Subject: Six-rotor delivery drone for our pharmacy rounds

Hello,

We run a rural pharmacy service, and our drivers spend hours taking single boxes to farms. We'd like a six-rotor drone that carries one box out, leaves it and flies home by itself. We need 50 a year and can pay about $4,500 each.

The box is our standard carton, 325 x 210 x 145 mm, up to 2 kg packed. We can fix a small fitting to its top. One person must be able to load it while the drone stands on the ground, without lifting the drone. It is let go on command, and it must never drop because the power failed. We want 15 minutes in the air with a full box.

Our pads are fenced, so the drone may be no more than 1.4 m across with its rotors turning. Ready to fly with a full box it may weigh 11 kg at most. Without the box it travels in a van rack with 450 mm between shelves.

It lands itself at 0.5 m/s on yards and tracks, which aren't always level. If one motor stops, it must still come down under control. Expect dust, sun and the odd shower on the way home.

Drivers change the battery at the roadside without tools. Our chargers take six-cell, 22.2 V lithium packs. We already own 2.4 GHz handsets and 915 MHz ground stations, and the drone has to work with both.

A small sheet-metal and turning shop will build it. Tooling for the whole job should stay under $4,000, and two people do all the assembly.

Could you send us a design?

Regards,
Fleet manager

**Design reasoning**

**What the box and the fence leave me**

The carton sets the height and the fence sets the span. Six 15 inch (381 mm) propellers on a 440 mm radius leave 59 mm between discs and measure 880 + 381 = 1,261 mm across. Larger propellers would hover on less power, but 18 inch ones (457 mm) with the same gap need a 516 mm radius, and 1,032 + 457 = 1,489 mm breaks the 1.4 m limit.

My mass budget is 6.64 kg with an empty carton and its hanger. The pieces as I size them add up to nearer 7.6 kg, so with a 2 kg box in place of the 0.15 kg empty carton I work with 9.4 kg until one has been weighed. Ideal hover power is 92.4 N^1.5 / √(2 × 1.225 × 0.684 m²) = 686 W. With 0.6 for the propellers and 0.82 for motors and controllers, the pack gives 1.4 kW.

**Rotors and supply**

Each shaft delivers 686 / 0.6 / 6 = 191 W. At an estimated 5,200 rpm that is 0.35 N m, which is just the rating of the bought 400 rpm/V outrunner; its peak is 0.6 N m. At that peak a rotor lifts about 15.4 × 0.6 / 0.35 = 26 N. The lasting rating leaves nothing for the stiffer plates and longer legs asked for below, so a motor with more of it must be chosen. If one motor stops, the opposite one must idle as well, and the other four then carry 92.4 / 4 = 23 N each. That holds the craft up but not its heading, as the two that turn alike stand on one side, so the autopilot is set to land it at once, turning; that needs a flight test.

The pack is 22.2 V and 16 Ah, or 355 Wh. A second one of 1.83 kg would bring the craft to 11.2 kg, over the limit, so there is one pack and the flight time suffers for it.

The controllers hold each motor to 25 A, so the six draw up to 150 A, and the electronics a little more. A 150 A main fuse would be overloaded in a hard climb, so I use 200 A: it is there for a short circuit. Alone it would let a shorted branch burn its 2 mm² lead, so each of the six has a 30 A fuse on the power board. The anti-spark plug is also the isolator. It is rated for 110 A and for 180 A peak, against 63 to 70 A in hover.

**Arms and hub**

Moulded carbon arms would be lighter, but they need moulds and bonded fittings, and the price rules them out. I use 19 x 19 x 1.5 mm tube in 6061, sawn and drilled in a jig. Its flat faces seat plates, legs and motor posts, and the three motor leads run inside.

The arms lie between two 2 mm plates, each on two M4 bolts 60 mm apart, or 50 on the side arms. For touchdown I take 85 N a foot, 340 N in all. The outer bolt is at radius 171 and the foot at 624, so the arm sees 85 × 453 = 38.5 N m. Across its bolt holes the tube's second moment is about 3,900 mm⁴, which gives 94 MPa.

The plates' middles are 21 mm apart, so the same moment puts 1.8 kN into each, outward in the lower one. I don't trust friction with that. Each bolt runs in a 7075 crush sleeve whose 6 mm spigots stand in both plates, the outer ones in reamed holes. The spigot's ring of 14 mm² sees 131 MPa in shear.

The lower plate is 5052, because eight tabs are bent up from it to hold the belly. Its plain edge would leave 3.5 mm outside each outer hole, and tearing out would take 1,830 / (2 × 3.5 × 2) = 131 MPa, about all that 5052 has in shear. An ear of 10 mm radius makes that web 7 mm. The deck has no bends, so it can be hard 7075.

**Legs that clear the carton and fit the rack**

Four legs stand on the front and rear arms, with 624 mm between the feet's centres across the craft, so a 325 mm carton slides in from behind. The craft is 548 mm high over its antennas, which is too much for the rack on fixed legs. Each lower leg therefore turns on a pivot and is locked by one bolt with a wing nut. Folded inward, its foot meets the arm, and the lowest point is the release housing at 166 mm: 548 - 166 = 382 mm.

The sides are 2.5 mm 6061, laser-cut into a lattice, on bought standoffs. Two M3 bolts hold each leg to its arm, and a 3 mm dowel 24 mm further out takes the moment: 85 × 171 / 24 = 606 N, or 43 MPa in double shear. The feet are moulded rubber.

**Holding the box without power**

An electromagnet would hold the box simply, but it lets go when the supply fails. I use a hook in a slotted fork, moved by a servo through a crank and a link. The finger is an arc about the hook's pivot, so the box's weight has hardly any lever to open it. In the locked position crank and link lie in line, so a push on the hook has next to no lever on the servo.

To open, the finger drags under 2 kg. With a friction of 1 that is 19.6 N × 26 mm = 0.51 N m at the hook. The link's lever there is at least 20 mm and the crank is 11 mm, so the servo needs 0.51 × 11 / 20 = 0.28 N m. It is rated at 0.5 and stalls at 1.5.

The carton carries a tab with an eye, on a printed cleat. The carton's underside is level with the soles, so it slides in while it stands on the ground, a funnel leads the tab into the fork, and the hook shuts unloaded. The eye is 18 mm high round a 5 mm finger, so the craft can sink 13 mm on its legs before it bears on the box.

**Shells, battery and sensors**

Injection moulds for two shells this size would use up the tooling money, and prints 370 mm across are dear. Lid and belly are vacuum-formed ASA, which asks for draft (3° on their upright bands) and generous radii. Plastic also lets the radios work from under the lid. Pieces with awkward shapes and little load, such as arm ends, housing and brackets, are sintered nylon and need no tools.

Four rubber rings hold the lid on a foam gasket. The driver slips them off, lifts the lid clear of the blades, slides it out forward between the masts, pulls the plug, opens two straps and lifts the pack by its handle through a lined well in both plates.

The satellite and compass units stand on masts, 173 mm above the deck and its currents. A laser rangefinder behind one of the side motors looks down past the carton. The autopilot sits on soft dampers. Controllers lie over the arm roots with the deck as heat sink, and the looms keep to fences beside the well.

**Building it**

Arms go onto the lower plate in a jig, sleeves drop in and locate them, and the deck is bolted down. Motors, legs, electronics and masts follow, then battery tray, release and belly from below. Motors are run bare before lid and propellers go on. Fifty a year is about one a week for your two people; whether they manage that isn't shown until the hours are timed on a first craft. For service, the lid uncovers autopilot, power board, controllers and radios.

**Check against the brief**

- Width, 1.4 m: met, 1,261 mm over the rotors and 1,273 mm over opposite feet.
- Stowed height, 450 mm: met, 382 mm, standing on the release housing. No catch holds the legs up, so four hook-and-loop straps must come with the craft, one to go round each folded leg and its arm; they aren't in the model yet.
- Mass, 11 kg: met on the estimate of 9.4 kg; to be weighed.
- 15 minutes with 2 kg: missed. Using 275 of 355 Wh at 1.4 kW gives about 12 minutes. The pack must hold 1.4 kW × 0.25 h × 355 / 275 = 452 Wh, or 20.4 Ah, at the same size and mass, and more once the stiffer plates and longer legs are weighed. That is 452 / 1.83 = 247 Wh/kg, and cells so dense often give less current, so its 180 A peak must be checked too.
- Box held without power: met at rest by the hook's geometry; to be tested under vibration. There is no release by hand yet if the servo fails: one that works even with the servo's gears jammed must be added, without letting vibration open the hook.
- Loading on the ground by one person: missed, as it isn't safe yet. It works on a flat pad, with the drives disarmed but the supply on, since the servo has to hold the hook open. Hands are then under live rotors, so the controllers need their own isolating switch, worked from beyond the blades; its kind, place and wiring are to be worked out. It must carry the plug's 180 A peak and stay as set if its control fails, or it could stop all six in flight. The hook's sloped tip lifts a carton that stands up to 1.5 mm too low.
- Touchdown at 0.5 m/s: the level case holds in the sums above. With a factor of 2.3 at the hole's edge the arm sees 94 × 2.3 = 216 MPa, and 6061-T6 yields at about 275; the ears see 1,830 / (2 × 7 × 2) = 65 MPa, half of what 5052 has in shear. The 85 N is assumed, so it is to be measured in a drop test. Uneven ground is missed: a bump of over 13 mm under the box takes the landing. The lower legs must be longer, by a length to be worked out with their folding, and the carton loaded off a board. The box then falls by that length when it is let go, which is to be checked with your packing. The battery well leaves the hub soft in shear, and I estimate that it starts to yield at about 35 N on one foot with the frame held fast. A real craft tips first and should bring about 20 N there, which is a thin margin. Yet at rest on two opposite feet each carries 92.4 / 2 = 46 N, too much, and a touchdown on those two can bring 340 / 2 = 170 N, which takes the lower plate's ears back to 2 × 1,830 / (2 × 7 × 2) = 131 MPa and the edges of the arms' holes to 2 × 216 = 432 MPa, past yield. So the plates must be stiffened round the well and strengthened at the outer spigots, and the arms need thicker walls there, which adds mass.
- One motor out: enough lift on estimate, but at 0.35 × 23 / 15.4 = 0.52 N m, above the motors' lasting rating, so it must land at once, and turning; control to be tested. The lift must be checked again as well, since the stiffer plates and longer legs eat into the 3 N that each rotor has to spare.
- Battery change without tools: missed, as it isn't safe yet either. It takes no tools, but the plug lies under the lid, so hands reach between live rotors before it is pulled and again once it is back in. The isolating switch must be off for this too. Each spare pack is made up with its own fuse, plug and handle.
- Six-cell packs, 2.4 GHz and 915 MHz: met for voltage and bands; the radios' protocols are to be tested with your sets.
- Out, unload and home by itself: autopilot, satellite units, rangefinder and servo are there for it, but the flight plan is still to be set up and flown.
- Showers and dust: gasket and drained arm ends help, but the motors are open; to be tested.
- Sun: ASA weathers well, but the controllers' heat under a closed lid is still to be worked out for a hot day.
- Full throttle on a fresh pack would reach the plug's 180 A peak by estimate and take the motors past their 0.6 N m, so the controllers are set to limit the current in each motor to 25 A: at 400 rpm/V that is 25 × 60 / (2π × 400) = 0.6 N m. It stays below the 30 A of the branch fuses, which are still to be tested at the pack's full short-circuit current.
- Price and tooling: not costed, so neither $4,500 a craft nor $4,000 for tools is shown until quotes are in. Sawn tube, flat laser-cut plate and bought drives serve the price. Tooling comes down to two forming tools, one rubber mould and jigs for drilling and assembly.

**To do next**

1. Choose the stronger motor, and draw the isolating switch, hand release, leg straps, longer legs, stiffer plates and stronger arms: the model that follows lacks them, and they hold up its release.
2. Test the touchdown by dropping a craft, the landing with one motor out, and the hook under vibration; all three hold it up too.
3. Find the pack of at least 20.4 Ah that also gives 180 A, missing there too: without it the 15 minutes are missed, so it holds up release as well.
4. Get the quotes before anything is released.

design.py (build123d, millimetres) builds the pieces and their assembly, and ends with product, the parts list, where each made piece names the folder of its shop programs. Its other words: bodies: what moves as one, the first standing still; joins: how the copies of a body hold; joints: a tree, each at 0 in the pose drawn; after: joints that move first; stops: copies that meet at the end of a range; loops: pins that close a linkage; followers: pushed along until they touch; cables: drawn only; order: each copy with the way it comes from, and how far; show: about six seconds of the product at work; comes_out: pulls right out; carries: the load of its use; yearly: how many are made in a year; spec: the ratings, loads, sizes and flows of such a product; drives: what moves each axis; tools: tool points with their payload; balances: it walks, flies, swims or balances. Part 1 of 3:

FILE: design.py
"""Parcel hexacopter: six square arms between two plates, formed shells, folding lattice legs and a servo-driven cargo hook."""

from math import acos, asin, atan, atan2, cos, degrees, radians, sin, sqrt, tan

from build123d import *


UP = (Align.CENTER, Align.CENTER, Align.MIN)
DOWN = (Align.CENTER, Align.CENTER, Align.MAX)
CLEAR_M3, CLEAR_M4, PRINT_PLAY = 3.4, 4.5, 0.6

# Arms, counted anticlockwise from +x; the nose points to -y
ARM_ANGLES = (0, 60, 120, 180, 240, 300)
MAST_ANGLES = (0, 180)
LEGS = ((60, -1), (120, 1), (240, -1), (300, 1))  # the arm, and its flank that carries the wing nut
TUBE, TUBE_WALL = 19, 1.5
BORE = TUBE - 2 * TUBE_WALL
ARM_TOP = 355
ARM_Z, ARM_UNDER = ARM_TOP - TUBE / 2, ARM_TOP - TUBE
LEG_ROOT, SIDE_ROOT, ARM_END = 103, 113, 482  # the tubes' ends; the side arms stand back from the battery's well
ARM_ROOTS = {angle: SIDE_ROOT if angle in MAST_ANGLES else LEG_ROOT for angle in ARM_ANGLES}
CAP, CAP_FROM, CAP_END = 24, 476, 497
ROOT_INSET, OUTER_BOLT = 8, 171  # the inner bolt stands this far from the tube's end
SLEEVE_D, SLEEVE_L = 7, TUBE - TUBE_WALL  # crush sleeves stand on the tube's lower wall
SPIGOT_D, SPIGOT_FIT, SPIGOT_SHORT, SLEEVE_BORE = 6, 0.05, 0.2, 4.2  # their spigots dowel each arm to both plates
SLIM_SLEEVE_D, SLIM_SLEEVE_BORE, SLEEVE_PLAY = 5, 3.2, 0.2
HUB_BOLT_L, HUB_FLANGE, HUB_NUT_H = 30, (9.4, 0.8), 5.8  # bolt and nut are flanged to span the spigots' holes
LIGHT_R = 377
LEAD_MOUTH, DRAIN_D = BORE - PRINT_PLAY - 2, 2.5
TIE_W, TIE_T, TIE_R, RANGER_TIE_RS, THIN_LEAD = 2.5, 1, 356, (265, 325), 2.2

# Rotors
MOTOR_R = 440
MOTOR_BOLTS = (MOTOR_R - 31, MOTOR_R + 31)
MOTOR_POST_H, MOTOR_POST_D = 6, 8
MOTOR_POST_SHANK = 6
MOTOR_PLATE_T, MOTOR_PLATE_D, MOTOR_PLATE_END = 3, 42, 14
MOTOR_Z = ARM_TOP + MOTOR_POST_H + MOTOR_PLATE_T
MOTOR_D, MOTOR_H, MOTOR_BASE_H, MOTOR_SEAM = 43, 41, 5, 10
CROWN_D, CROWN_H, CROWN_VENTS, CROWN_VENT_W, ADAPTER_D, ADAPTER_FLANGE = 38, 6, 8, 7, 20, (24, 2.5)
MOTOR_PCD = 25  # the motor's standard face: four M3 on a 25 circle
STATOR_D, STATOR_H, STATOR_Z, STATOR_BORE, SLOTS, POLES = 35, 20, 10.5, 16, 12, 14
AIR_GAP, MAGNET_W, FLUX_RING_T, CAN_WALL = 0.4, 6, 1.7, 0.5
SHAFT_D, BEARING_D, BEARING_W, BEARING_ZS = 5, 13, 4, (3, 27)  # 695-ZZ
PROP_SEAT, PROP_HUB_H, PROP_HUB_D, PROP_STUD, PROP_STUD_L = 49, 11.4, 26, 6, 22
PROP_D = 381
PROP_ANGLES = (85, 158, 0, 87, 158, 24)
SPINS = (1, -1, 1, -1, 1, -1)  # 1: anticlockwise from above
# Blade sections: radius, chord, thickness, angle, height of the mid-chord
BLADE = ((8, 17, 7, 8, 6), (17, 19, 6.5, 18, 6), (28, 28, 5.5, 31, 8), (44, 36, 4, 33, 11), (66, 37, 3.4, 22, 11.5), (90, 34, 2.9, 15.5, 12),
         (115, 30, 2.4, 12, 12), (140, 25, 2, 9.5, 12.5), (162, 20, 1.6, 8.5, 13), (179, 14, 1.2, 7.5, 13), (PROP_D / 2, 7, 0.8, 7, 13))
PROP_WASHER_D, PROP_WASHER_T = 17, 1.6
NUT_Z = PROP_SEAT + PROP_HUB_H + PROP_WASHER_T  # clockwise rotors have left-hand threads, so that drag tightens every nut
NUT_D, NUT_H, NUT_TIP_R, NUT_OGIVE_R = 13, 22, 2.5, 26
NUT_THREAD_L, NUT_DRILL_L, NUT_BAR_D, NUT_BAR_Z = 10.5, 12.5, 2.5, 16  # M6 and a hole for a tommy bar

# Hub plates: the deck is hard 7075, the lower plate 5052 for the sake of its bent tabs
PLATE_T, HUB_T, DECK_T = 1.5, 2, 2  # bends have a radius of one thickness
HUB_Z, DECK_TOP = ARM_UNDER - HUB_T, ARM_TOP + DECK_T
HUB_APOTHEM, DECK_APOTHEM, PLATE_CORNER = 177.5, 184, 18
HUB_EAR_R, HUB_EAR_BLEND = 10, 6  # the lower plate stands out round each outer spigot, which pulls toward its edge
BATTERY_OPENING = (204, 86, 10)
WINDOW_BAYS = (30, 150, 210, 330)
HUB_WINDOW = ((133, -32), (157, -60), (192, 0), (157, 60), (133, 32))
HUB_SLOT, HUB_SLOT_Y = (60, 34), 142  # the supply leads rise to the board through the rear one
DECK_WINDOW = ((152, -62), (190, 0), (152, 62))
PHASE_WINDOW = (9, 16, 2)
TRIM_L, TRIM_REACH, TRIM_WALL, TRIM_GRIP = 90, 4, 1.2, 0.2
LATCH_TABS = ((60, 24), (120, -24), (240, 24), (300, -24))  # the arm, and how far beside it
SIDE_TABS = ((0, -40), (0, 40), (180, -40), (180, 40))
TAB_W, TAB_L, TAB_SCREW_Z, CLINCH_HOLE = 14, 18, 345, 4.2

# Belly: hexagonal tiers as (apothem, height), with a flat on the lower tier's nose
BELLY_SHEET, BELLY_WALL, DRAFT = 3, 2, 3  # the sheet thins as it is drawn
BELLY_RIM, BELLY_KNUCKLE_Z, BELLY_STEP, BELLY_CORNER = (185, ARM_TOP - 0.5), 328, (147, 269), 20
BELLY_KNUCKLE = (BELLY_RIM[0] - (BELLY_RIM[1] - BELLY_KNUCKLE_Z) * tan(radians(DRAFT)), BELLY_KNUCKLE_Z)
SUMP_TOP, SUMP_FLOOR, NOSE_CUT = (102, 269), (81, 221), 9
KNUCKLE_R, STEP_R, COVE_R, FLOOR_R = 12, 16, 30, 8
NOSE_SLOPE = degrees(atan((SUMP_TOP[0] - SUMP_FLOOR[0]) / (SUMP_TOP[1] - SUMP_FLOOR[1]) / cos(radians(30))))
NOTCH_W, NOTCH_Z, BELLY_HOLE = TUBE + 2, ARM_UNDER - 1, 3.8
BUTTON_Z, BUTTON_D, BUTTON_HOLE = 238, 16, 16.2
LEAD_HOLE, LEAD_SLOT, LEAD_HOLE_Z, LEAD_HOLE_Y = 6.5, 5, 350, 22  # open to the rim, so the belly drops with every lead in place
GROMMET_BORE, GROMMET_LIP = 4, (9, 1.2)
LIGHT_FLANKS = (1, -1, 1, -1, -1, 1)  # the flank of each arm on which its light's lead enters
LEAD_HOLES = (*zip(ARM_ANGLES, LIGHT_FLANKS), (0, -1), (180, 1))
POST_HEAD_HOLE = 9

# Lid and its latches
LID_SHEET, LID_WALL = 2, 1.65
LID_RIM, LID_LEDGE, LID_FOOT, LID_TOP = (187, 356), (186.7, 361.8), (179, 361.8), (169, 397)
LID_SKIRT_CORNER, LID_CORNER, LID_LEDGE_R, LID_COVE_R, LID_TOP_R = 21, 14, 3.7, 2, 5
LID_SLOPE = degrees(atan((LID_FOOT[0] - LID_TOP[0]) / (LID_TOP[1] - LID_FOOT[1])))
LID_NOTCH = (25, 2)  # over each arm
GASKET_T, GASKET_OUT, GASKET_IN = 4.5, 184, 180  # soft open-cell foam
STUD_Z, STUD_COLLAR, STUD_NECK, STUD_HEAD = 373, (6, 10.5), (3, 15), (5, 17)  # (diameter, up to)
STUD_THREAD_L, STUD_RELIEF, STUD_WASHER = 8, 1.4, (3.2, 15, 1)
BOBBIN_COLLAR, BOBBIN_NECK, BOBBIN_HEAD, BOBBIN_BORE = (7, 2.5), (4.8, 5.1), (9, 6.5), 3.2
BAIL_X, BAIL_CORD = 188.3, 2

# Legs, drawn as (radius, height)
LEG_T, RAIL, STRUT, WINDOW_R, BOSS_D, KNEE_BAR_W = 2.5, 4.5, 3, 0.8, 8.5, 11
LEG_BOLTS = ((453, ARM_Z + 5), (453, ARM_Z - 5))
LEG_DOWEL, DOWEL_D = (477, ARM_Z + 5), 3  # takes the leg's moment
KNEE_SCREW, KNEE_BOLT = (499, 275), (584, 281)
THIGH_SPACERS = ((451, 319), (497, 292), (559, 297))
THIGH_TOP, THIGH_BACK, THIGH_INNER = ((444, 356), (497, 359)), ((541, 326), (578, 281)), ((516, 276), (481, 297), (444, 317))
THIGH_GUSSET = ((440, 336), (530, 341), (530, 365), (440, 365))
THIGH_STRUTS = ((THIGH_SPACERS[0], (520, 338)), (THIGH_SPACERS[1], (518, 338)), (THIGH_SPACERS[1], (548, 314)), (THIGH_SPACERS[1], (570, 289)))
SHIN_SPACERS = ((552, 238), (610, 168), (616, 69))
SOLE_T = 3
SHIN_INNER, SHIN_OUTER = ((512, 276), (588, 166), (614, SOLE_T)), ((634, SOLE_T), (620, 140), (580, 281))
SHIN_TRUSS = ((562, 281), SHIN_SPACERS[0], (600, 218), (585, 179), SHIN_SPACERS[1], (599, 141), (620, 129), (607, 104), (626, 89), SHIN_SPACERS[2], (630, 47), (616, 30), (632, 15))
SHIN_STRUTS = (*zip(SHIN_TRUSS, SHIN_TRUSS[1:]), ((527, 263), (546, 279)), (SHIN_SPACERS[0], (589, 253)), ((570, 207), (600, 218)))
SPACER_AF, SHIN_GAP = 5.5, 13  # the lower leg swings between the upper sides with 0.5 to spare at each
PIVOT_AF, PIVOT_D, KNEE_SLEEVE_D, KNEE_JOURNAL, KNEE_SLEEVE_BORE, KNEE_PLAY = 7, 5, 8, 6, 4.2, 0.1
KNEE_FOLD, KNEE_BOLT_L = 121, 30
FOOT_R, FOOT, FOOT_H = 624, 24.5, 13
FOOT_BARBS = ((614.5, 4), (633.5, 4), (634.6, 10), (613.8, 10))  # 0.75 a side

# Masts and rangefinder
MAST_R, SADDLE, SADDLE_T, SADDLE_EAR = 208, (32, 26), 4, (6, 9, 4)
MAST_FOOT_D, MAST_FOOT_TOP_D, MAST_FOOT_BARREL, MAST_FOOT_H = 14, 10, 24, 38
MAST_FLATS, MAST_FLATS_H, MAST_FLATS_PLAY = 10, SADDLE_T + SADDLE_EAR[2], 0.2  # key the compass's heading to the saddle
MAST_THREAD_L, MAST_DRILL_L = 9, 11.5
ROD_D, ROD_L, ROD_BORE, FOOT_SOCKET, HEAD_SOCKET = 5, 150, 5.1, 16, 10
ROD_Z = ARM_TOP + MAST_FOOT_H - FOOT_SOCKET
MAST_HEAD_Z, MAST_HEAD_H, MAST_HEAD_CONE, MAST_DISC_D, MAST_DISC_T = ROD_Z + ROD_L - HEAD_SOCKET, 13, (8, 14), 37, 1.5
MAST_LEAD, MAST_LEAD_D, MAST_TIE_ZS = (3.2, 2.8), 3.5, (440, 488)
ANTENNA_Z, ANTENNA_D, ANTENNA_H = MAST_HEAD_Z + MAST_HEAD_H, 70, 18
RANGER_AT, RANGER, RANGER_BARRELS, RANGER_SCREWS = (-409, 36, 389), (50, 20, 10), 22.5, 38
RANGER_BOLTS, RANGER_BOLT_Z, RANGER_FOOT_T, RANGER_ROOF_T, RANGER_SEAT = (392, 439), 340.2, 4, 5, 2

# Battery, posts and electronics
BATTERY, BATTERY_PAD_T, END_PAD = (190, 75, 63), 1.5, (13, 54)
BATTERY_PAD, BATTERY_PAD_X = (84, 75), 54  # the handle passes between the two pads
POSTS = [(x, y) for x in (-38, 38) for y in (-50, 50)]
POST_D, TRAY_POST_L, RELEASE_POST_L, POST_STUD_L, POST_RELIEF, POST_THREAD_L, POST_DRILL_L = 8, 60, 46.5, 9, 1.4, 11, 13.5
TRAY_Z = HUB_Z - TRAY_POST_L - PLATE_T
TRAY_STOP_X, TRAY_STOP_H, TRAY_STOP_ANGLE, TRAY_W, TRAY_STOP_W = 100, 17, 70, 90, 50  # splayed stops, 197 apart at their pads: packs vary by 5
TRAY_WINDOW, TRAY_WINDOW_PITCH = (46, 50), 60
STRAP_X, STRAP_W, STRAP_T, STRAP_SLOT = 66, 20, 1.2, (24, 3)
HANDLE_RISE, HANDLE_TOP = 32, 50
LINER_WALL, LINER_LIP, LINER_DROP, LINER_FLARE = 1.5, 3, 4, 1.2
FENCE_W, FENCE_TOP, LOOM_TIE_YS, LOOM = 64, 384, (-22, 22), (8, 371.5, 381)  # the loom's width, bottom and top
WELL = (BATTERY_OPENING[0] - PRINT_PLAY - 2 * LINER_WALL, BATTERY_OPENING[1] - PRINT_PLAY - 2 * LINER_WALL)
FENCE_X = WELL[0] / 2 + LINER_WALL
BATTERY_Z = TRAY_Z + PLATE_T + BATTERY_PAD_T
BATTERY_TOP = BATTERY_Z + BATTERY[2]
PILOT_Y, PILOT_TRAY, PILOT_WELL, DAMPER_H = -105, (66, 100), (72, 106), 8
PILOT, PILOT_CUBE, PILOT_H = (44.3, 94.5, 17.3), 38.4, 31.5
PILOT_PORTS = {"power": (-5, 26), "backup power": (5, 26), "servo": (5, 32), "switch": (-5, 32), "rangefinder": (-5, 38), "button": (5, 38),
               **{f"drive {angle}": (side * 15, y) for side, angles in ((1, (300, 0, 60)), (-1, (240, 180, 120))) for angle, y in zip(angles, (26, 32, 38))},
               "antenna 0": (14, -30), "antenna 180": (-14, -30), "receiver": (6, -38), "radio": (-6, -38)}
PORT, PHASE_PORT = (7.5, 4, 5), (12, 5, 6)  # keyed sockets: JST GH, and MR30 for the phases
DAMPER_D, DAMPER_NECK, DAMPER_LIP, DAMPER_BORE, DAMPER_WALL = 11, 6, (8.5, 1.5), 3.6, 1
DAMPERS = [(x, y) for x in (-27, 27) for y in (-40, 40)]
PILOT_Z = ARM_UNDER + DAMPER_H + PLATE_T
BOARD_Y, BOARD, BOARD_CORNER, BOARD_T, BOARD_WELL, BOARD_SPACER_H = 111, (70, 104), 4, 2, (76, 110), 6
BOARD_HOLES = [(x, y) for x in (-22.5, 22.5) for y in (-22.5, 22.5)]  # the usual 45 square
BOARD_Z = ARM_UNDER + BOARD_SPACER_H
BATTERY_PADS, BATTERY_PAD_HOLE = ((-9, 43), (9, 43)), 4.5
DRIVE_SOCKETS, DRIVE_POLES = ((29, 5.5), (29, 41), (-29, 41), (-29, 5.5), (-29, -11.5), (29, -11.5)), 7.2  # XT60
BRANCH_FUSE, BRANCH_FUSES = (16, 7, 18), [(x, y) for x in (-10, 10) for y in (-9, 0, 9)]  # one for each speed controller
LIGHT_SOCKETS = ((30, -39), (30, -31), (-30, -31), (-30, -39), (-30, -47), (30, -47))
PILOT_SOCKET, BACKUP_SOCKET, SENSOR_SOCKET, SERVO_SOCKET, SIGNAL_SOCKET = (-13, -47), (19, -33), (-19, 32), (15, -47), (3, -47)
ESC_R, ESC, ESC_PORT_Z = 146, (40, 24, 11), 7
RECEIVER, RECEIVER_PORT, RADIO, RADIO_PORT = (25, 47, 14), (0, -16), (26, 43, 11), (-6, 0)
EQUIPMENT_R, MAIN_SOCKET_R, MAIN_SOCKET, MAIN_SOCKET_SCREWS, MAIN_POLES = 134, 138, (14, 26), 36, 13
MAIN_LEAD_Z, FUSE, FUSE_X, FUSE_POLES = 306, (26, 62, 22), -33, 30
PLUG_GRIP = 0.04

# Release: a servo swings a hook out of the parcel's tab
RELEASE_PLATE, RELEASE_PLATE_T = (92, 116), 3
RELEASE_Z = SUMP_FLOOR[1] + BELLY_WALL
HOUSING, HOUSING_WALL, HOUSING_H, HOUSING_R, COLLAR, COLLAR_H = 87, 2, 55, 10, (96, 114), 13
HOUSING_BORE, HOUSING_SEAT, HOUSING_NOTCH = HOUSING - 2 * HOUSING_WALL, 5, (6, 6)
HOUSING_SCREWS = [(x, y) for x in (-18, 18) for y in (-49, 49)]
RECESS_W, FUNNEL_THROAT, FUNNEL_MOUTH = 52, 5, 36  # both open to the rear, where the parcel slides in; the throat is narrower than the fork's slot
PIVOT_Z, HOOK_PIN_D, HOOK_PIN_L, HOOK_PIN_HOLE = 206, 5, 20, 4.98
HOOK_T, HOOK_HUB_D, HOOK_ARM_W, FINGER_R, FINGER_W = 3, 14, 10, 26, 5
FINGER_HEEL, FINGER_THROAT, FINGER_CREST, FINGER_TIP, FINGER_LEAD = -32, -15, 5, 18, 15  # degrees from plumb, and the slope of the tip
FORK, FORK_UNDER, FORK_SLOT, FORK_SLOT_TOP, FORK_LEAD_IN = (19, 22), FINGER_R + FINGER_W, 6, -6.5, 2.5  # heights from the pivot
FORK_SLIT, FORK_SLIT_TOP = 4.6, 9.5
FORK_TOP, FORK_SCREWS, FORK_PLATE_SCREWS = RELEASE_Z - PIVOT_Z, (-5.5, 5.5), ((-6.2, -19), (6.2, 4))
BUSH_D, BUSH_BORE, BUSH_L, BUSH_FLANGE, BUSH_PLAY = 8, 5.05, 3.7, (10, 0.7), 0.04  # greased, and bonded with retaining compound
WRIST_AT = Vector(-20, -10)
CRANK_R, CRANK_TURN, LINK_L = 11, 90, 36
CRANK_AT = WRIST_AT + (0, LINK_L + CRANK_R)  # locked: crank and link lie in line, at dead centre
CRANK_OPEN = CRANK_AT + Vector(0, -CRANK_R).rotate(Axis.Z, -CRANK_TURN)
HOOK_TURN = abs(WRIST_AT.get_angle(CRANK_OPEN)) - degrees(acos((WRIST_AT.length**2 + CRANK_OPEN.length**2 - LINK_L**2) / (2 * WRIST_AT.length * CRANK_OPEN.length)))
LINK_T, LINK_W, LINK_EYE, LINK_FLOAT = 2, 6, 9, 0.2
LINK_Y = HOOK_T / 2 + LINK_FLOAT
WRIST_D, WRIST_L, WRIST_HEAD, WRIST_PLAY, WRIST_JOURNAL = 4, 14, (7, 1.5), 0.05, LINK_T + 2 * LINK_FLOAT
WRIST_Y, CLIP_GROOVE, CLIP_D, CLIP_T = HOOK_T / 2 + WRIST_JOURNAL, (3.2, 0.7), 7, 0.6  # DIN 6799 3.2
CLIP_AT = WRIST_JOURNAL + HOOK_T + 0.1
CRANK_SLEEVE_D, CRANK_SLEEVE_BORE, CRANK_SLEEVE_L, LINK_PLAY = 5, 3.1, 3, 0.1
SERVO, SERVO_AXIS, SERVO_LUG_Z, SERVO_LUG_T, SERVO_HOLES = (20, 40, 38), 10, 27, 2.5, (10, 48)  # standard servo case
SERVO_PLATE_T, SERVO_PLATE_X, SERVO_PLATE_Z, SERVO_PLATE_WAIST = 4, (-39, 19), (-28, 52), 12
SERVO_SETTING = 0.5  # each way in the lugs' holes: sets the locked hook on its switch
SERVO_SCREWS = [(CRANK_AT.X + SERVO_AXIS + j * SERVO_HOLES[1] / 2, CRANK_AT.Y + i * SERVO_HOLES[0] / 2) for i in (-1, 1) for j in (-1, 1)]
HORN_H, SPLINE_D, SPLINE_TEETH = 6.5, 5.9, 25
SWITCH, SWITCH_HOLES, SWITCH_TERMINALS, PLUNGER, PLUNGER_TRAVEL = (10.2, 19.8, 6.4), ((-8, -2.5), (-8, 7)), (-12.5, 7.5), (3, 2, 3), 0.8
SWITCH_SCREWS = [(WRIST_AT.X - v, WRIST_AT.Y - WRIST_D / 2 + u) for u, v in SWITCH_HOLES]

# Parcel and its hanger: the carton reaches the plane of the soles, so it slides under the standing craft and the hook works unloaded
BOX, BOX_WALL = (325, 210, 145), 3
BOX_TOP = BOX[2]
CLEAT, CLEAT_SCREWS, CLEAT_SINK = (45, 70, 17), (-28, 28), 3
PARCEL_TAB_T, PARCEL_TAB_W, PARCEL_TAB_H, PARCEL_TAB_FOOT, TAB_BOLT_Z, TAB_BOLT_GRIP = 3, FORK[1], 40, 1, 8.5, 24
EYE, EYE_TOP = (12, 18), PIVOT_Z - FINGER_R - BOX_TOP + 0.05  # the tall eye lets the legs give 13 on landing before the parcel bears
SPREADER, SPREADER_T = (120, 90), 1.5


def hexagon(apothem, corner, nose=0):
    """Round-cornered hexagon with a flat toward each arm; nose cuts the forward corner back."""
    with BuildSketch() as outline:
        RegularPolygon(apothem, 6, major_radius=False, rotation=30)
        if nose:
            split(bisect_by=Plane.XZ.offset(apothem / cos(radians(30)) - nose), keep=Keep.BOTTOM)
        fillet(outline.vertices(), corner)
    return outline.sketch


def rounded(points, radius):
    with BuildSketch() as outline:
        Polygon(*points, align=None)
        fillet(outline.vertices(), radius)
    return outline.sketch


def flange(root, heel, angle, length, thickness):
    """Section of a bent-up edge: flat from root, its outside running length from the heel at that angle."""
    way, inward = Vector(1, 0).rotate(Axis.Z, angle), Vector(0, 1).rotate(Axis.Z, angle)
    outer, inner = Vector(heel, 0), Vector(heel - thickness * tan(radians(angle / 2)), thickness)
    tip = outer + way * length
    with BuildSketch() as section:
        Polygon((root, 0), outer, tip, tip + inward * thickness, inner, (root, thickness), align=None)
        fillet(section.vertices().sort_by_distance(outer)[0], 2 * thickness)
        fillet(section.vertices().sort_by_distance(inner)[0], thickness)
    return section.sketch


def turned(*outline):
    """Solid of revolution about z from (radius, height) points."""
    with BuildPart() as piece:
        with BuildSketch(Plane.XZ):
            Polygon(*outline, align=None)
        revolve(axis=Axis.Z)
    return piece.part


def facing(point, way):
    return Location(Plane(origin=point, z_dir=way))


def on_arm(angle, radius=0, beside=0, height=0):
    return Rot(0, 0, angle) * Pos(radius, beside, height)


def on_flank(angle, flank, spot, out):
    """A seat on one flank of an arm or leg, at (radius, height); z points out of the flank."""
    return on_arm(angle, spot[0], flank * out, spot[1]) * Rot(-90 * flank, 0, 0)


def band_apothem(height):
    return BELLY_RIM[0] - (BELLY_RIM[1] - height) * tan(radians(DRAFT))


def on_band(angle, beside, height=TAB_SCREW_Z):
    return on_arm(angle, band_apothem(height), beside, height) * Rot(0, 90 + DRAFT, 0)


INNER_BOLTS = [on_arm(angle, root + ROOT_INSET) for angle, root in ARM_ROOTS.items()]
OUTER_BOLTS = [on_arm(angle, OUTER_BOLT) for angle in ARM_ANGLES]
STUD_X = LID_FOOT[0] - (STUD_Z - LID_FOOT[1]) * tan(radians(LID_SLOPE))
STUD_SEATS = [on_arm(angle, STUD_X, beside, STUD_Z) * Rot(0, 90 - LID_SLOPE, 0) for angle, beside in LATCH_TABS]
LEAD_SEATS = [on_band(angle, flank * LEAD_HOLE_Y, LEAD_HOLE_Z) for angle, flank in LEAD_HOLES]
BUTTON_SEAT = Pos(0, NOSE_CUT - SUMP_FLOOR[0] / cos(radians(30)) - (BUTTON_Z - SUMP_FLOOR[1]) * tan(radians(NOSE_SLOPE)), BUTTON_Z) * Rot(90 + NOSE_SLOPE, 0, 0)
TAB_HEEL = band_apothem(HUB_Z) - BELLY_WALL / cos(radians(DRAFT))
TAB_HOLE_AT = (TAB_SCREW_Z - HUB_Z) / cos(radians(DRAFT)) + BELLY_WALL * tan(radians(DRAFT))
FLIP = Rot(180, 0, 0)


# ---- Arms: x is the radius from the hub's axis, z = 0 the tube's middle

def make_arm(root, upright=(), sideways=(), dowels=()):
    """upright: radii of further sleeved M3 holes; sideways: (radius, height) of such holes through the flanks; dowels: the same of pressed dowels."""
    with BuildPart() as arm:
        with BuildSketch(Plane.YZ.offset(root)):
            Rectangle(TUBE, TUBE)
            Rectangle(BORE, BORE, mode=Mode.SUBTRACT)
        extrude(amount=ARM_END - root)
        with Locations(*[(r, 0, TUBE / 2) for r in (root + ROOT_INSET, OUTER_BOLT)]):
            CounterBoreHole(SPIGOT_D / 2, SLEEVE_D / 2, TUBE / 2)
        with Locations(*[(r, 0, TUBE / 2) for r in MOTOR_BOLTS]):
            CounterBoreHole(CLEAR_M3 / 2, (MOTOR_POST_SHANK + SLEEVE_PLAY) / 2, TUBE / 2)
        for seat in [*[Pos(r, 0, TUBE / 2) for r in upright], *[facing((r, -TUBE / 2, height - ARM_Z), (0, -1, 0)) for r, height in sideways]]:
            with Locations(seat):
                CounterBoreHole(CLEAR_M3 / 2, (SLIM_SLEEVE_D + SLEEVE_PLAY) / 2, TUBE / 2)
        for r, height in dowels:
            with Locations(Plane.XZ * Pos(r, height - ARM_Z)):
                Hole(DOWEL_PRESS_HOLE / 2)
    return arm.part


DOWEL_PRESS_HOLE, DOWEL_SLIP_HOLE = DOWEL_D - 0.03, DOWEL_D + 0.03
RANGER_HOLES = [(r, RANGER_BOLT_Z) for r in RANGER_BOLTS]


def make_leg_arm():
    return make_arm(LEG_ROOT, sideways=LEG_BOLTS, dowels=[LEG_DOWEL])


def make_mast_arm():
    return make_arm(SIDE_ROOT, upright=[MAST_R])


def make_rangefinder_arm():
    return make_arm(SIDE_ROOT, upright=[MAST_R], sideways=RANGER_HOLES)


def make_sleeve(outside, bore, length, edge=0.3):
    with BuildPart() as sleeve:
        Cylinder(outside / 2, length, align=UP)
        chamfer(sleeve.edges().filter_by(GeomType.CIRCLE), edge)
        Hole(bore / 2)
    return sleeve.part


def make_shouldered(body, length, spigot, ends, bore):
    """A sleeve from z = 0 to length, with a chamfered spigot under and over it; ends: their lengths."""
    with BuildPart() as sleeve:
        with Locations((0, 0, -ends[0])):
            Cylinder(spigot / 2, length + sum(ends), align=UP)
        chamfer(sleeve.edges().filter_by(GeomType.CIRCLE), 0.3)
        Cylinder(body / 2, length, align=UP)
        Hole(bore / 2)
    return sleeve.part


CRUSH_SLEEVE = (SLEEVE_D - SPIGOT_FIT, SLEEVE_L, SPIGOT_D - SPIGOT_FIT, (TUBE_WALL + HUB_T - SPIGOT_SHORT, DECK_T - SPIGOT_SHORT), SLEEVE_BORE)


def make_crush_sleeve():
    return make_shouldered(*CRUSH_SLEEVE)


def make_slim_sleeve():
    return make_sleeve(SLIM_SLEEVE_D, SLIM_SLEEVE_BORE, SLEEVE_L)


def make_root_bush():
    """Keeps the phase leads off the tube's inner edge"""
    spigot, lip = 3.5, 1.5
    with BuildPart() as bush:
        Box(BORE - PRINT_PLAY, BORE - PRINT_PLAY, spigot, align=DOWN)
        chamfer(bush.edges().group_by(Axis.Z)[0], 0.3)
        Box(TUBE - 0.4, TUBE - 0.4, lip, align=UP)
        with BuildSketch():
            RectangleRounded(LEAD_MOUTH, LEAD_MOUTH, 1.5)
        extrude(amount=spigot, both=True, mode=Mode.SUBTRACT)
        fillet(bush.faces().sort_by(Axis.Z)[-1].inner_wires()[0].edges(), 1)
    return bush.part


def lead_hood():
    """The room in a cap or plug where the phase leads turn down and into the tube, with a drain for rain."""
    length, wall = CAP_END - ARM_END, 2
    with BuildPart() as room:
        Box(2 * (length - wall), LEAD_MOUTH, LEAD_MOUTH)
        with BuildSketch():
            with Locations((length / 2, 0)):
                RectangleRounded(length - 2 * wall, LEAD_MOUTH, 2)
        extrude(amount=CAP)
        with Locations((length / 2, 0)):
            Cylinder(DRAIN_D / 2, CAP, align=DOWN)
    return room.part


def make_arm_cap():
    """Slips over a side arm; x = 0 is the tube's end."""
    hood = lead_hood()
    with BuildPart() as cap:
        with BuildSketch(Plane.YZ.offset(CAP_FROM - ARM_END)):
            RectangleRounded(CAP, CAP, 2)
        extrude(amount=CAP_END - CAP_FROM)
        chamfer(cap.edges().group_by(Axis.X)[-1], 0.8)
        with BuildSketch(Plane.YZ):
            Rectangle(TUBE + PRINT_PLAY, TUBE + PRINT_PLAY)
        extrude(amount=CAP_FROM - ARM_END, mode=Mode.SUBTRACT)
        chamfer(cap.faces().sort_by(Axis.X)[0].inner_wires()[0].edges(), 0.5)
        add(hood, mode=Mode.SUBTRACT)
    return cap.part


def make_arm_plug():
    """Closes a leg arm between the leg's sides; x = 0 is the tube's end"""
    hood = lead_hood()
    with BuildPart() as plug:
        with BuildSketch(Plane.YZ):
            Rectangle(BORE - PRINT_PLAY, BORE - PRINT_PLAY)
        extrude(amount=-3)
        chamfer(plug.edges().group_by(Axis.X)[0], 0.3)
        with BuildSketch(Plane.YZ):
            RectangleRounded(TUBE - 0.6, TUBE, 1)
        extrude(amount=CAP_END - ARM_END)
        add(hood, mode=Mode.SUBTRACT)
    return plug.part


def make_arm_light():
    with BuildPart() as light:
        with BuildSketch():
            RectangleRounded(20, 14, 3)
        extrude(amount=3)
        with Locations((0, 0, 3)):
            Cylinder(5, 4, align=UP)
        fillet(light.edges().sort_by(Axis.Z)[-1], 3.5)
    return light.part


# ---- Rotors: z = 0 is the motor's mounting face

MOTOR_SCREWS = [Vector(MOTOR_PCD / 2, 0).rotate(Axis.Z, a) for a in (45, 135, 225, 315)]


def make_motor_plate():
    reach = MOTOR_BOLTS[1] - MOTOR_R
    lean = degrees(atan(sqrt(4 * reach**2 - (MOTOR_PLATE_D - MOTOR_PLATE_END) ** 2) / (MOTOR_PLATE_D - MOTOR_PLATE_END)))
    waist = Vector(MOTOR_PLATE_D / 2, 0).rotate(Axis.Z, lean)
    end = Vector(reach, 0) + Vector(MOTOR_PLATE_END / 2, 0).rotate(Axis.Z, lean)
    with BuildPart() as plate:
        with BuildSketch():
            with BuildLine():
                ThreePointArc((-waist.X, waist.Y), (0, MOTOR_PLATE_D / 2), waist)
                Line(waist, end)
                RadiusArc(end, (reach + MOTOR_PLATE_END / 2, 0), MOTOR_PLATE_END / 2)
                Line((-waist.X, waist.Y), (-end.X, end.Y))
                RadiusArc((-reach - MOTOR_PLATE_END / 2, 0), (-end.X, end.Y), MOTOR_PLATE_END / 2)
                mirror(about=Plane.XZ)
            make_face()
        extrude(amount=MOTOR_PLATE_T)
        Hole(BEARING_D / 2)
        with Locations(*MOTOR_SCREWS, (-reach, 0), (reach, 0)):
            Hole(CLEAR_M3 / 2)
    return plate.part


def make_motor_post():
    """Spacer and crush sleeve in one, on a bolt through plate and arm; z = 0 is the arm's top."""
    with BuildPart() as post:
        Cylinder(MOTOR_POST_D / 2, MOTOR_POST_H, align=UP)
        Cylinder(MOTOR_POST_SHANK / 2, SLEEVE_L, align=DOWN)
        chamfer([post.edges().filter_by(GeomType.CIRCLE).sort_by(Axis.Z)[k] for k in (0, -1)], 0.3)
        Hole(SLIM_SLEEVE_BORE / 2)
    return post.part


def make_motor_base():
    low, high = BEARING_ZS
    tube = turned((BEARING_D / 2, 0), (MOTOR_D / 2 - 1.5, 0), (MOTOR_D / 2 - 0.3, 1), (MOTOR_D / 2 - 0.3, MOTOR_SEAM - 0.6), (MOTOR_D / 2 - 1.4, MOTOR_SEAM - 0.6),
                  (MOTOR_D / 2 - 1.4, MOTOR_BASE_H), (STATOR_BORE / 2, MOTOR_BASE_H), (STATOR_BORE / 2, high + BEARING_W), (BEARING_D / 2, high + BEARING_W), (BEARING_D / 2, high),
                  (BEARING_D / 2 - 1, high), (BEARING_D / 2 - 1, low + BEARING_W), (BEARING_D / 2, low + BEARING_W))
    with BuildPart() as base:
        add(tube)
        with Locations(*MOTOR_SCREWS):
            Hole(1.5)
        with BuildSketch():
            with PolarLocations(15, 4):
                SlotOverall(11, 5, rotation=90)
        extrude(amount=MOTOR_BASE_H, mode=Mode.SUBTRACT)
    return base.part


def make_motor_stator():
    """Stack of 0.2 mm laminations"""
    with BuildPart() as stator:
        with BuildSketch():
            Circle(STATOR_D / 2)
            Circle(STATOR_D / 2 - 1, mode=Mode.SUBTRACT)
            with PolarLocations(STATOR_D / 2, SLOTS, 180 / SLOTS):
                Rectangle(4, 2, mode=Mode.SUBTRACT)
            with PolarLocations(13, SLOTS):
                Rectangle(8, 2.4)
            Circle(10)
            Circle(STATOR_BORE / 2, mode=Mode.SUBTRACT)
        extrude(amount=STATOR_H)
    return stator.part


def make_motor_winding():
    """A coil on each tooth, and the ring of their connections"""
    with BuildPart() as winding:
        with BuildSketch(Plane.YZ.offset(10.6), mode=Mode.PRIVATE) as turns:
            with Locations((0, STATOR_H / 2)):
                RectangleRounded(5.2, STATOR_H + 5, 2)
                Rectangle(2.4, STATOR_H, mode=Mode.SUBTRACT)
        coil = extrude(turns.sketch, amount=5.4, mode=Mode.PRIVATE)
        with PolarLocations(0, SLOTS):
            add(coil)
        with BuildSketch(Plane.XY.offset(-3.2)):
            Circle(13)
            Circle(11.5, mode=Mode.SUBTRACT)
        extrude(amount=1.5)
    return winding.part


def make_motor_bearing():
    bore, race = SHAFT_D / 2 + 0.02, BEARING_D / 2
    return turned((bore, 0), (3.8, 0), (3.8, 0.4), (5.5, 0.4), (5.5, 0), (race, 0), (race, BEARING_W), (5.5, BEARING_W), (5.5, BEARING_W - 0.4),
                  (3.8, BEARING_W - 0.4), (3.8, BEARING_W), (bore, BEARING_W))


def make_motor_shaft():
    """With its end screw and washer under the lower bearing"""
    seat = BEARING_ZS[0] - 0.05
    return turned((0, 0.8), (2.5, 0.8), (2.8, 2.3), (3.5, 2.3), (3.5, seat), (SHAFT_D / 2, seat), (SHAFT_D / 2, MOTOR_H + 3), (0, MOTOR_H + 3))


def make_motor_magnets():
    """Magnets in their steel flux ring"""
    with BuildPart() as ring:
        with BuildSketch():
            Circle(MOTOR_D / 2 - CAN_WALL)
            Circle(MOTOR_D / 2 - CAN_WALL - FLUX_RING_T, mode=Mode.SUBTRACT)
            with PolarLocations(STATOR_D / 2 + AIR_GAP, POLES):
                Rectangle(2.2, MAGNET_W, align=(Align.MIN, Align.CENTER))
        extrude(amount=STATOR_H)
    return ring.part


def make_motor_bell():
    """The can steps in to a crown whose vents open to the top and to the side; the propeller's adapter stands on it."""
    rim, crown, step, hub = MOTOR_D / 2, CROWN_D / 2, MOTOR_H - CROWN_H, BEARING_ZS[1] + BEARING_W + 0.05
    flange_r, flange_z, stud, tip = ADAPTER_FLANGE[0] / 2, MOTOR_H + ADAPTER_FLANGE[1], PROP_STUD / 2, PROP_SEAT + PROP_STUD_L
    cup = turned((rim - CAN_WALL, MOTOR_SEAM), (rim, MOTOR_SEAM), (rim, step - 1), (crown, step + 1), (crown, MOTOR_H - 0.5), (crown - 0.5, MOTOR_H), (flange_r, MOTOR_H),
                 (flange_r, flange_z), (ADAPTER_D / 2, flange_z + 1), (ADAPTER_D / 2, PROP_SEAT), (stud, PROP_SEAT), (stud, tip - 0.6), (stud - 0.6, tip), (0, tip), (0, MOTOR_H + 3),
                 (SHAFT_D / 2, MOTOR_H + 3), (SHAFT_D / 2, hub), (3.7, hub), (3.7, hub + 2), (7, MOTOR_H - 3), (crown - 2, MOTOR_H - 3), (crown - 2, step), (rim - CAN_WALL, step - 2))
    with BuildPart() as bell:
        add(cup)
        with BuildSketch(Plane.XY.offset(step + 1.5)):
            with PolarLocations(crown, CROWN_VENTS):
                SlotOverall(2 * (crown - flange_r) - 1, CROWN_VENT_W)
        extrude(amount=CROWN_H, mode=Mode.SUBTRACT)
    return bell.part


def aerofoil(radius, chord, thickness, angle, height, spin):
    """Cambered blade section across x; the leading edge is the high one and points the way the blade runs."""
    shape = ((-0.5, 0.04), (-0.2, 0.55), (0.15, 0.75), (0.42, 0.42), (0.5, 0), (0.42, -0.25), (0.15, -0.25), (-0.2, -0.15), (-0.5, -0.06))
    flat = [Vector(u * chord, (v - 0.2) * thickness).rotate(Axis.Z, angle) for u, v in shape]
    points = [Vector(radius, spin * p.X, height + p.Y) for p in flat]
    return Wire([Edge.make_spline(points, parameters=list(range(len(points)))), Edge.make_line(points[-1], points[0])])


def make_propeller(spin):
    blade = Solid.make_loft([aerofoil(*row, spin) for row in BLADE])
    with BuildPart() as propeller:
        Cylinder(PROP_HUB_D / 2, PROP_HUB_H, align=UP)
        with PolarLocations(0, 2):
            add(blade)
        Hole(PROP_STUD / 2 + 0.03)
    return propeller.part


def nut_nose():
    """The pointed nut's flank: where its ogive leaves the barrel, and where it runs into the round tip."""
    across = NUT_OGIVE_R - NUT_D / 2
    rise = sqrt((NUT_OGIVE_R - NUT_TIP_R) ** 2 - across**2)
    centre = Vector(-across, NUT_H - NUT_TIP_R - rise)
    return Vector(NUT_D / 2, centre.Y), centre + Vector(across, rise).normalized() * NUT_OGIVE_R


def make_propeller_nut():
    shoulder, tip = nut_nose()
    with BuildPart() as nut:
        with BuildSketch(Plane.XZ):
            with BuildLine():
                Polyline((0, NUT_H), (0, 0), (NUT_D / 2 - 0.3, 0), (NUT_D / 2, 0.3), shoulder)
                RadiusArc(shoulder, tip, -NUT_OGIVE_R)
                RadiusArc(tip, (0, NUT_H), -NUT_TIP_R)
            make_face()
        revolve(axis=Axis.Z)
        add(tapped(PROP_STUD, 5, NUT_THREAD_L, NUT_DRILL_L), rotation=(180, 0, 0), mode=Mode.SUBTRACT)
        with Locations(Plane.YZ * Pos(0, NUT_BAR_Z)):
            Hole(NUT_BAR_D / 2)
    return nut.part


def tapped(major, core, thread, drilled):
    """A blind tapped hole down from z = 0, with the point of a 140 degree drill."""
    return turned((0, 0), (major / 2, 0), (major / 2, -thread), (core / 2, -thread), (core / 2, -drilled), (0, -drilled - core / 2 * tan(radians(20))))


# ---- Hub: z = 0 is each plate's underside

def spigot_holes():
    """The outer hole of each arm is reamed and takes the shear; the inner one has play for the pitch."""
    with BuildSketch() as holes:
        with Locations(*OUTER_BOLTS):
            Circle(SPIGOT_D / 2)
        with Locations(*INNER_BOLTS):
            Circle((SPIGOT_D + SLEEVE_PLAY) / 2)
    return holes.sketch


def hub_outline():
    """The lower plate in the flat, without its tabs."""
    outline, window, holes = hexagon(HUB_APOTHEM, PLATE_CORNER), rounded(HUB_WINDOW, 6), spigot_holes()
    with BuildSketch() as plate:
        add(outline)
        with Locations(*OUTER_BOLTS):
            Circle(HUB_EAR_R)
        fillet(plate.vertices().group_by(SortBy.DISTANCE)[0], HUB_EAR_BLEND)
        RectangleRounded(*BATTERY_OPENING, mode=Mode.SUBTRACT)
        with Locations(*[Rot(0, 0, bay) for bay in WINDOW_BAYS]):
            add(window, mode=Mode.SUBTRACT)
        with GridLocations(0, 2 * HUB_SLOT_Y, 1, 2):
            SlotOverall(*HUB_SLOT, rotation=90, mode=Mode.SUBTRACT)
        add(holes, mode=Mode.SUBTRACT)
        with Locations(*POSTS):
            Circle(CLEAR_M4 / 2, mode=Mode.SUBTRACT)
        with Locations(*[(x, y + PILOT_Y) for x, y in DAMPERS]):
            Circle(DAMPER_NECK / 2, mode=Mode.SUBTRACT)
        with Locations(*[(x, y + BOARD_Y) for x, y in BOARD_HOLES]):
            Circle(CLINCH_HOLE / 2, mode=Mode.SUBTRACT)
    return plate.sketch


def make_hub_plate():
    with BuildPart() as tab:
        extrude(Plane.XZ * flange(HUB_APOTHEM - 4, TAB_HEEL, 90 - DRAFT, TAB_L, HUB_T), amount=TAB_W / 2, both=True)
        with Locations(Pos(TAB_HEEL, 0, 0) * Rot(0, 90 + DRAFT, 0) * Pos(-TAB_HOLE_AT, 0, 0)):
            Hole(CLINCH_HOLE / 2, 2 * HUB_T)
    with BuildPart() as plate:
        extrude(hub_outline(), amount=HUB_T)
        with Locations(*[on_arm(angle, 0, beside) for angle, beside in LATCH_TABS + SIDE_TABS]):
            add(tab.part)
    return plate.part


def make_deck():
    outline, window, holes = hexagon(DECK_APOTHEM, PLATE_CORNER), rounded(DECK_WINDOW, 4), spigot_holes()
    with BuildPart() as deck:
        with BuildSketch():
            add(outline)
            RectangleRounded(*BATTERY_OPENING, mode=Mode.SUBTRACT)
            with Locations((0, PILOT_Y)):
                RectangleRounded(*PILOT_WELL, 6, mode=Mode.SUBTRACT)
            with Locations((0, BOARD_Y)):
                RectangleRounded(*BOARD_WELL, 6, mode=Mode.SUBTRACT)
            with Locations(*[Rot(0, 0, bay) for bay in WINDOW_BAYS]):
                add(window, mode=Mode.SUBTRACT)
            with Locations(*[on_arm(angle, root - PHASE_WINDOW[0] / 2) for angle, root in ARM_ROOTS.items()]):
                RectangleRounded(*PHASE_WINDOW, mode=Mode.SUBTRACT)
            with Locations(on_arm(150, MAIN_SOCKET_R)):
                RectangleRounded(MAIN_SOCKET[0] + 0.6, MAIN_SOCKET[1] + 0.6, 1.5, mode=Mode.SUBTRACT)
                with GridLocations(0, MAIN_SOCKET_SCREWS, 1, 2):
                    Circle(CLEAR_M3 / 2, mode=Mode.SUBTRACT)
            add(holes, mode=Mode.SUBTRACT)
        extrude(amount=DECK_T)
    return deck.part


def make_well_liner():
    """Covers both plates' edges and leads the pack in; its end fences carry the looms and keep them out. z = 0 is the deck's top"""
    corner, depth, (_, low, high) = BATTERY_OPENING[2], DECK_TOP - HUB_Z + LINER_DROP, LOOM
    outside = (WELL[0] + 2 * LINER_WALL, WELL[1] + 2 * LINER_WALL)
    with BuildPart() as liner:
        with BuildSketch():
            RectangleRounded(*outside, corner)
        extrude(amount=-depth)
        chamfer(liner.edges().group_by(Axis.Z)[0], 0.6)
        with BuildSketch():
            RectangleRounded(outside[0], outside[1] + 2 * LINER_LIP, corner)
        extrude(amount=LINER_WALL)
        with BuildSketch(Plane.XY.offset(LINER_WALL)):
            RectangleRounded(*WELL, corner - LINER_WALL)
        extrude(amount=-depth - LINER_WALL, mode=Mode.SUBTRACT)
        chamfer(liner.faces().sort_by(Axis.Z)[-1].inner_wires()[0].edges(), LINER_FLARE)
        with BuildSketch(Plane.YZ.offset(WELL[0] / 2), Plane.YZ.offset(-FENCE_X)):
            Rectangle(FENCE_W, FENCE_TOP - DECK_TOP, align=(Align.CENTER, Align.MIN))
            fillet(vertices().group_by(Axis.Y)[-1], 6)
            with Locations(*[(y, z - DECK_TOP) for y in LOOM_TIE_YS for z in (low - TIE_T / 2, high + TIE_T / 2)]):
                Rectangle(TIE_W + 1, TIE_T + PRINT_PLAY, mode=Mode.SUBTRACT)
        extrude(amount=LINER_WALL)
    return liner.part


def tray_outline():
    """The battery tray in the flat, without its end stops."""
    with BuildSketch() as tray:
        Rectangle(2 * (TRAY_STOP_X - 2 * PLATE_T - 1), TRAY_W)
        with Locations(*[(x, 0) for x, y in POSTS if y > 0]):
            SlotCenterToCenter(2 * POSTS[-1][1], 16, rotation=90)
        fillet(tray.vertices().filter_by(lambda v: abs(abs(v.Y) - TRAY_W / 2) < 0.01), 4)
        with GridLocations(2 * STRAP_X, BATTERY[1] + STRAP_SLOT[1], 2, 2):
            RectangleRounded(*STRAP_SLOT, 1, mode=Mode.SUBTRACT)
        with GridLocations(TRAY_WINDOW_PITCH, 0, 3, 1):
            RectangleRounded(*TRAY_WINDOW, 6, mode=Mode.SUBTRACT)
        with Locations(*POSTS):
            Circle(CLEAR_M4 / 2, mode=Mode.SUBTRACT)
    return tray.sketch


def make_battery_tray():
    stop = extrude(Plane.XZ * flange(TRAY_STOP_X - 6, TRAY_STOP_X, TRAY_STOP_ANGLE, TRAY_STOP_H, PLATE_T), amount=TRAY_STOP_W / 2, both=True)
    with BuildPart() as tray:
        extrude(tray_outline(), amount=PLATE_T)
        with PolarLocations(0, 2):
            add(stop)
    return tray.part


def make_battery_pad():
    with BuildPart() as pad:
        with BuildSketch():
            RectangleRounded(*BATTERY_PAD, 1)
            with Locations((TRAY_WINDOW_PITCH - BATTERY_PAD_X, 0)):
                RectangleRounded(TRAY_WINDOW[0] - 4, TRAY_WINDOW[1] - 4, 4, mode=Mode.SUBTRACT)
        extrude(amount=BATTERY_PAD_T)
    return pad.part


def make_battery_end_pad():
    with BuildPart() as pad:
        with BuildSketch():
            RectangleRounded(*END_PAD, 2)
        extrude(amount=BATTERY_PAD_T)
    return pad.part

def make_tray_post():
    """Tapped M4 at the top, with an M4 stud under its shoulder at z = 0."""
    body = turned((0, -POST_STUD_L), (1.5, -POST_STUD_L), (2, 0.5 - POST_STUD_L), (2, -POST_RELIEF), (1.5, -POST_RELIEF), (1.5, 0), (POST_D / 2 - 0.3, 0), (POST_D / 2, 0.3),
                  (POST_D / 2, TRAY_POST_L - 0.3), (POST_D / 2 - 0.3, TRAY_POST_L), (0, TRAY_POST_L))
    hole = tapped(4, 3.3, POST_THREAD_L, POST_DRILL_L)
    with BuildPart() as post:
        add(body)
        with Locations((0, 0, TRAY_POST_L)):
            add(hole, mode=Mode.SUBTRACT)
        with Locations(Plane.YZ * Pos(0, TRAY_POST_L / 2)):
            Hole(NUT_BAR_D / 2)
    return post.part


def make_release_post():
    hole = tapped(4, 3.3, POST_THREAD_L, POST_DRILL_L)
    with BuildPart() as post:
        Cylinder(POST_D / 2, RELEASE_POST_L, align=UP)
        chamfer(post.edges().filter_by(GeomType.CIRCLE), 0.3)
        with Locations(FLIP, (0, 0, RELEASE_POST_L)):
            add(hole, mode=Mode.SUBTRACT)
        with Locations(Plane.YZ * Pos(0, RELEASE_POST_L / 2)):
            Hole(NUT_BAR_D / 2)
    return post.part


def make_autopilot_tray():
    with BuildPart() as tray:
        with BuildSketch():
            RectangleRounded(*PILOT_TRAY, 6)
            with GridLocations(0, 42, 1, 2):
                RectangleRounded(26, 32, 5, mode=Mode.SUBTRACT)
        extrude(amount=PLATE_T)
        with Locations(*DAMPERS):
            Hole(DAMPER_NECK / 2)
    return tray.part


def make_power_board():
    with BuildPart() as board:
        with BuildSketch():
            RectangleRounded(*BOARD, BOARD_CORNER)
        extrude(amount=BOARD_T)
        with Locations(*BOARD_HOLES):
            Hole(1.6)
        with Locations(*BATTERY_PADS):
            Hole(BATTERY_PAD_HOLE / 2)
    return board.part


# ---- Shells, drawn at their height in the craft

def tier(rows, corner, inset, nose=0):
    """Hexagonal frustums through (apothem, height) rows whose corners keep their centres when the wall is inset."""
    return loft([Plane.XY.offset(z) * hexagon(apothem, corner - inset, nose) for apothem, z in rows], ruled=True, mode=Mode.PRIVATE)


def inset_row(low, high, wall, height):
    """The row at that height on the wall through two rows, moved in by its thickness."""
    slope = (high[0] - low[0]) / (high[1] - low[1])
    return low[0] + slope * (height - low[1]) - wall * sqrt(1 + slope**2), height


def level_edges(body, height, inside=1000, outside=0):
    return [e for e in body.edges() if abs((e @ 0).Z - height) + abs((e @ 1).Z - height) < 0.01 and outside < Vector((e @ 0.5).X, (e @ 0.5).Y).length < inside]


def belly_form(wall=0, past=0):
    """The belly as a solid; with wall, the room inside it, which runs past the rim."""
    slope = degrees(atan((BELLY_KNUCKLE[0] - BELLY_STEP[0]) / (BELLY_KNUCKLE[1] - BELLY_STEP[1])))
    knuckle_z = BELLY_KNUCKLE[1] + wall * sin(radians(slope + DRAFT) / 2) / cos(radians(slope - DRAFT) / 2)
    step_z, floor_z = BELLY_STEP[1] + wall, SUMP_FLOOR[1] + wall
    bowl = tier([inset_row(BELLY_STEP, BELLY_KNUCKLE, wall, step_z), inset_row(BELLY_KNUCKLE, BELLY_RIM, wall, knuckle_z),
                 inset_row(BELLY_KNUCKLE, BELLY_RIM, wall, BELLY_RIM[1] + past)], BELLY_CORNER, wall)
    sump_rows = [inset_row(SUMP_FLOOR, SUMP_TOP, wall, z) for z in (floor_z, step_z)]
    nose_inset = (inset_row(SUMP_FLOOR, SUMP_TOP, 0, floor_z)[0] - sump_rows[0][0]) / cos(radians(30)) - wall / cos(radians(NOSE_SLOPE))
    sump = tier(sump_rows, BELLY_CORNER, wall, NOSE_CUT - nose_inset)
    with BuildPart() as form:
        add([bowl, sump])
        fillet(level_edges(form, knuckle_z), KNUCKLE_R - wall)
        fillet(level_edges(form, step_z, outside=130), STEP_R - wall)
        fillet(level_edges(form, step_z, inside=120), COVE_R + wall)
        fillet(level_edges(form, floor_z), FLOOR_R - wall)
    return form.part


def make_belly():
    outer, room = belly_form(), belly_form(BELLY_WALL, 5)
    with BuildPart() as belly:
        add(outer)
        add(room, mode=Mode.SUBTRACT)
        with Locations(*[on_arm(angle, BELLY_RIM[0], 0, NOTCH_Z) for angle in ARM_ANGLES]):
            Box(20, NOTCH_W, TUBE + 2, align=UP, mode=Mode.SUBTRACT)
        with BuildSketch(Plane.XY.offset(SUMP_FLOOR[1])):
            RectangleRounded(HOUSING_BORE, HOUSING_BORE, HOUSING_R - HOUSING_WALL)
            with Locations(*POSTS):
                Circle(POST_HEAD_HOLE / 2)
            with Locations(*HOUSING_SCREWS):
                Circle(BELLY_HOLE / 2)
        extrude(amount=BELLY_WALL + 1, mode=Mode.SUBTRACT)
        with Locations(*[on_band(*tab) for tab in LATCH_TABS + SIDE_TABS]):
            Hole(BELLY_HOLE / 2, 5)
        with Locations(*LEAD_SEATS):
            Hole(LEAD_HOLE / 2, 5)
        with Locations(*[on_arm(angle, BELLY_RIM[0], flank * LEAD_HOLE_Y, LEAD_HOLE_Z) for angle, flank in LEAD_HOLES]):
            Box(20, LEAD_SLOT, TUBE, align=UP, mode=Mode.SUBTRACT)
        with Locations(BUTTON_SEAT):
            Hole(BUTTON_HOLE / 2, 5)
    return belly.part


def lid_form(wall=0, past=0):
    """The lid as a solid; with wall, the room inside it, which runs past the rim."""
    ledge_z, top_z = LID_LEDGE[1] - wall, LID_TOP[1] - wall
    skirt = tier([inset_row(LID_RIM, LID_LEDGE, wall, z) for z in (LID_RIM[1] - past, ledge_z)], LID_SKIRT_CORNER, wall)
    crown = tier([inset_row(LID_FOOT, LID_TOP, wall, z) for z in (ledge_z, top_z)], LID_CORNER, wall)
    with BuildPart() as form:
        add([skirt, crown])
        ledge = form.faces().filter_by(lambda f: abs(f.center().Z - ledge_z) < 0.01)[0]
        fillet(ledge.outer_wire().edges(), LID_LEDGE_R - wall)
        ledge = form.faces().filter_by(lambda f: abs(f.center().Z - ledge_z) < 0.01)[0]
        fillet(ledge.inner_wires()[0].edges(), LID_COVE_R + wall)
        fillet(level_edges(form, top_z), LID_TOP_R - wall)
    return form.part


def make_lid():
    outer, room = lid_form(), lid_form(LID_WALL, 5)
    with BuildPart() as lid:
        add(outer)
        add(room, mode=Mode.SUBTRACT)
        with Locations(*[on_arm(angle, LID_RIM[0], 0, LID_RIM[1] + LID_NOTCH[1]) for angle in ARM_ANGLES]):
            Box(10, LID_NOTCH[0], 2 * LID_NOTCH[1], align=DOWN, mode=Mode.SUBTRACT)
        with Locations(*STUD_SEATS):
            Hole(CLEAR_M3 / 2, 5)
    return lid.part


def make_lid_gasket():
    outer, inner = hexagon(GASKET_OUT, PLATE_CORNER), hexagon(GASKET_IN, PLATE_CORNER - GASKET_OUT + GASKET_IN)
    with BuildPart() as gasket:
        with BuildSketch():
            add(outer)
            add(inner, mode=Mode.SUBTRACT)
        extrude(amount=GASKET_T)
    return gasket.part


def make_latch_button():
    (collar, collar_z), (neck, neck_z), (head, head_z) = BOBBIN_COLLAR, BOBBIN_NECK, BOBBIN_HEAD
    return turned((BOBBIN_BORE / 2, 0), (collar / 2, 0), (collar / 2, collar_z), (neck / 2, collar_z), (neck / 2, neck_z), (head / 2, neck_z),
                  (head / 2, head_z - 0.8), (head / 2 - 0.8, head_z), (BOBBIN_BORE / 2, head_z))


def make_lid_stud():
    (collar, collar_z), (neck, neck_z), (head, head_z) = STUD_COLLAR, STUD_NECK, STUD_HEAD
    return turned((0, -STUD_THREAD_L), (1.1, -STUD_THREAD_L), (1.5, 0.4 - STUD_THREAD_L), (1.5, -STUD_RELIEF), (1.15, -STUD_RELIEF), (1.15, 0), (collar / 2, 0), (collar / 2, collar_z),
                  (neck / 2, collar_z), (neck / 2, neck_z), (head / 2, neck_z), (head / 2, neck_z + 0.5), (head / 2 - 1.5, head_z), (0, head_z))


BAIL_RS = ((BOBBIN_NECK[0] + BAIL_CORD) / 2, (STUD_NECK[0] + BAIL_CORD) / 2 / cos(radians(LID_SLOPE)))  # round the button, and round the stud
BAIL_LOW = TAB_SCREW_Z - (BAIL_X - band_apothem(TAB_SCREW_Z)) * tan(radians(DRAFT))
BAIL_HIGH = STUD_Z + (BAIL_X - STUD_X) * tan(radians(LID_SLOPE))


def make_lid_bail():
    """Drawn stretched, from the button at the origin to the stud."""
    (low, high), length = BAIL_RS, BAIL_HIGH - BAIL_LOW
    flank = Vector(0, 1).rotate(Axis.Z, degrees(asin((low - high) / length)))
    start, end = flank * low, flank * high - (length, 0)
    with BuildPart() as bail:
        with BuildLine() as path:
            Line(start, end)
            ThreePointArc(end, (-length - high, 0), (end.X, -end.Y))
            Line((end.X, -end.Y), (start.X, -start.Y))
            ThreePointArc((start.X, -start.Y), (low, 0), start)
        with BuildSketch(Plane(start, z_dir=end - start)):
            Circle(BAIL_CORD / 2)
        sweep(path=path.wire())
    return bail.part


def make_arming_button():
    return turned((0, -24), (6, -24), (6, -16), (BUTTON_D / 2, -16), (BUTTON_D / 2, 0), (9, 0), (9, 0.8), (8, 1.6), (6, 1.6), (6, 1), (4.5, 1), (4.5, 1.6), (0, 1.6))
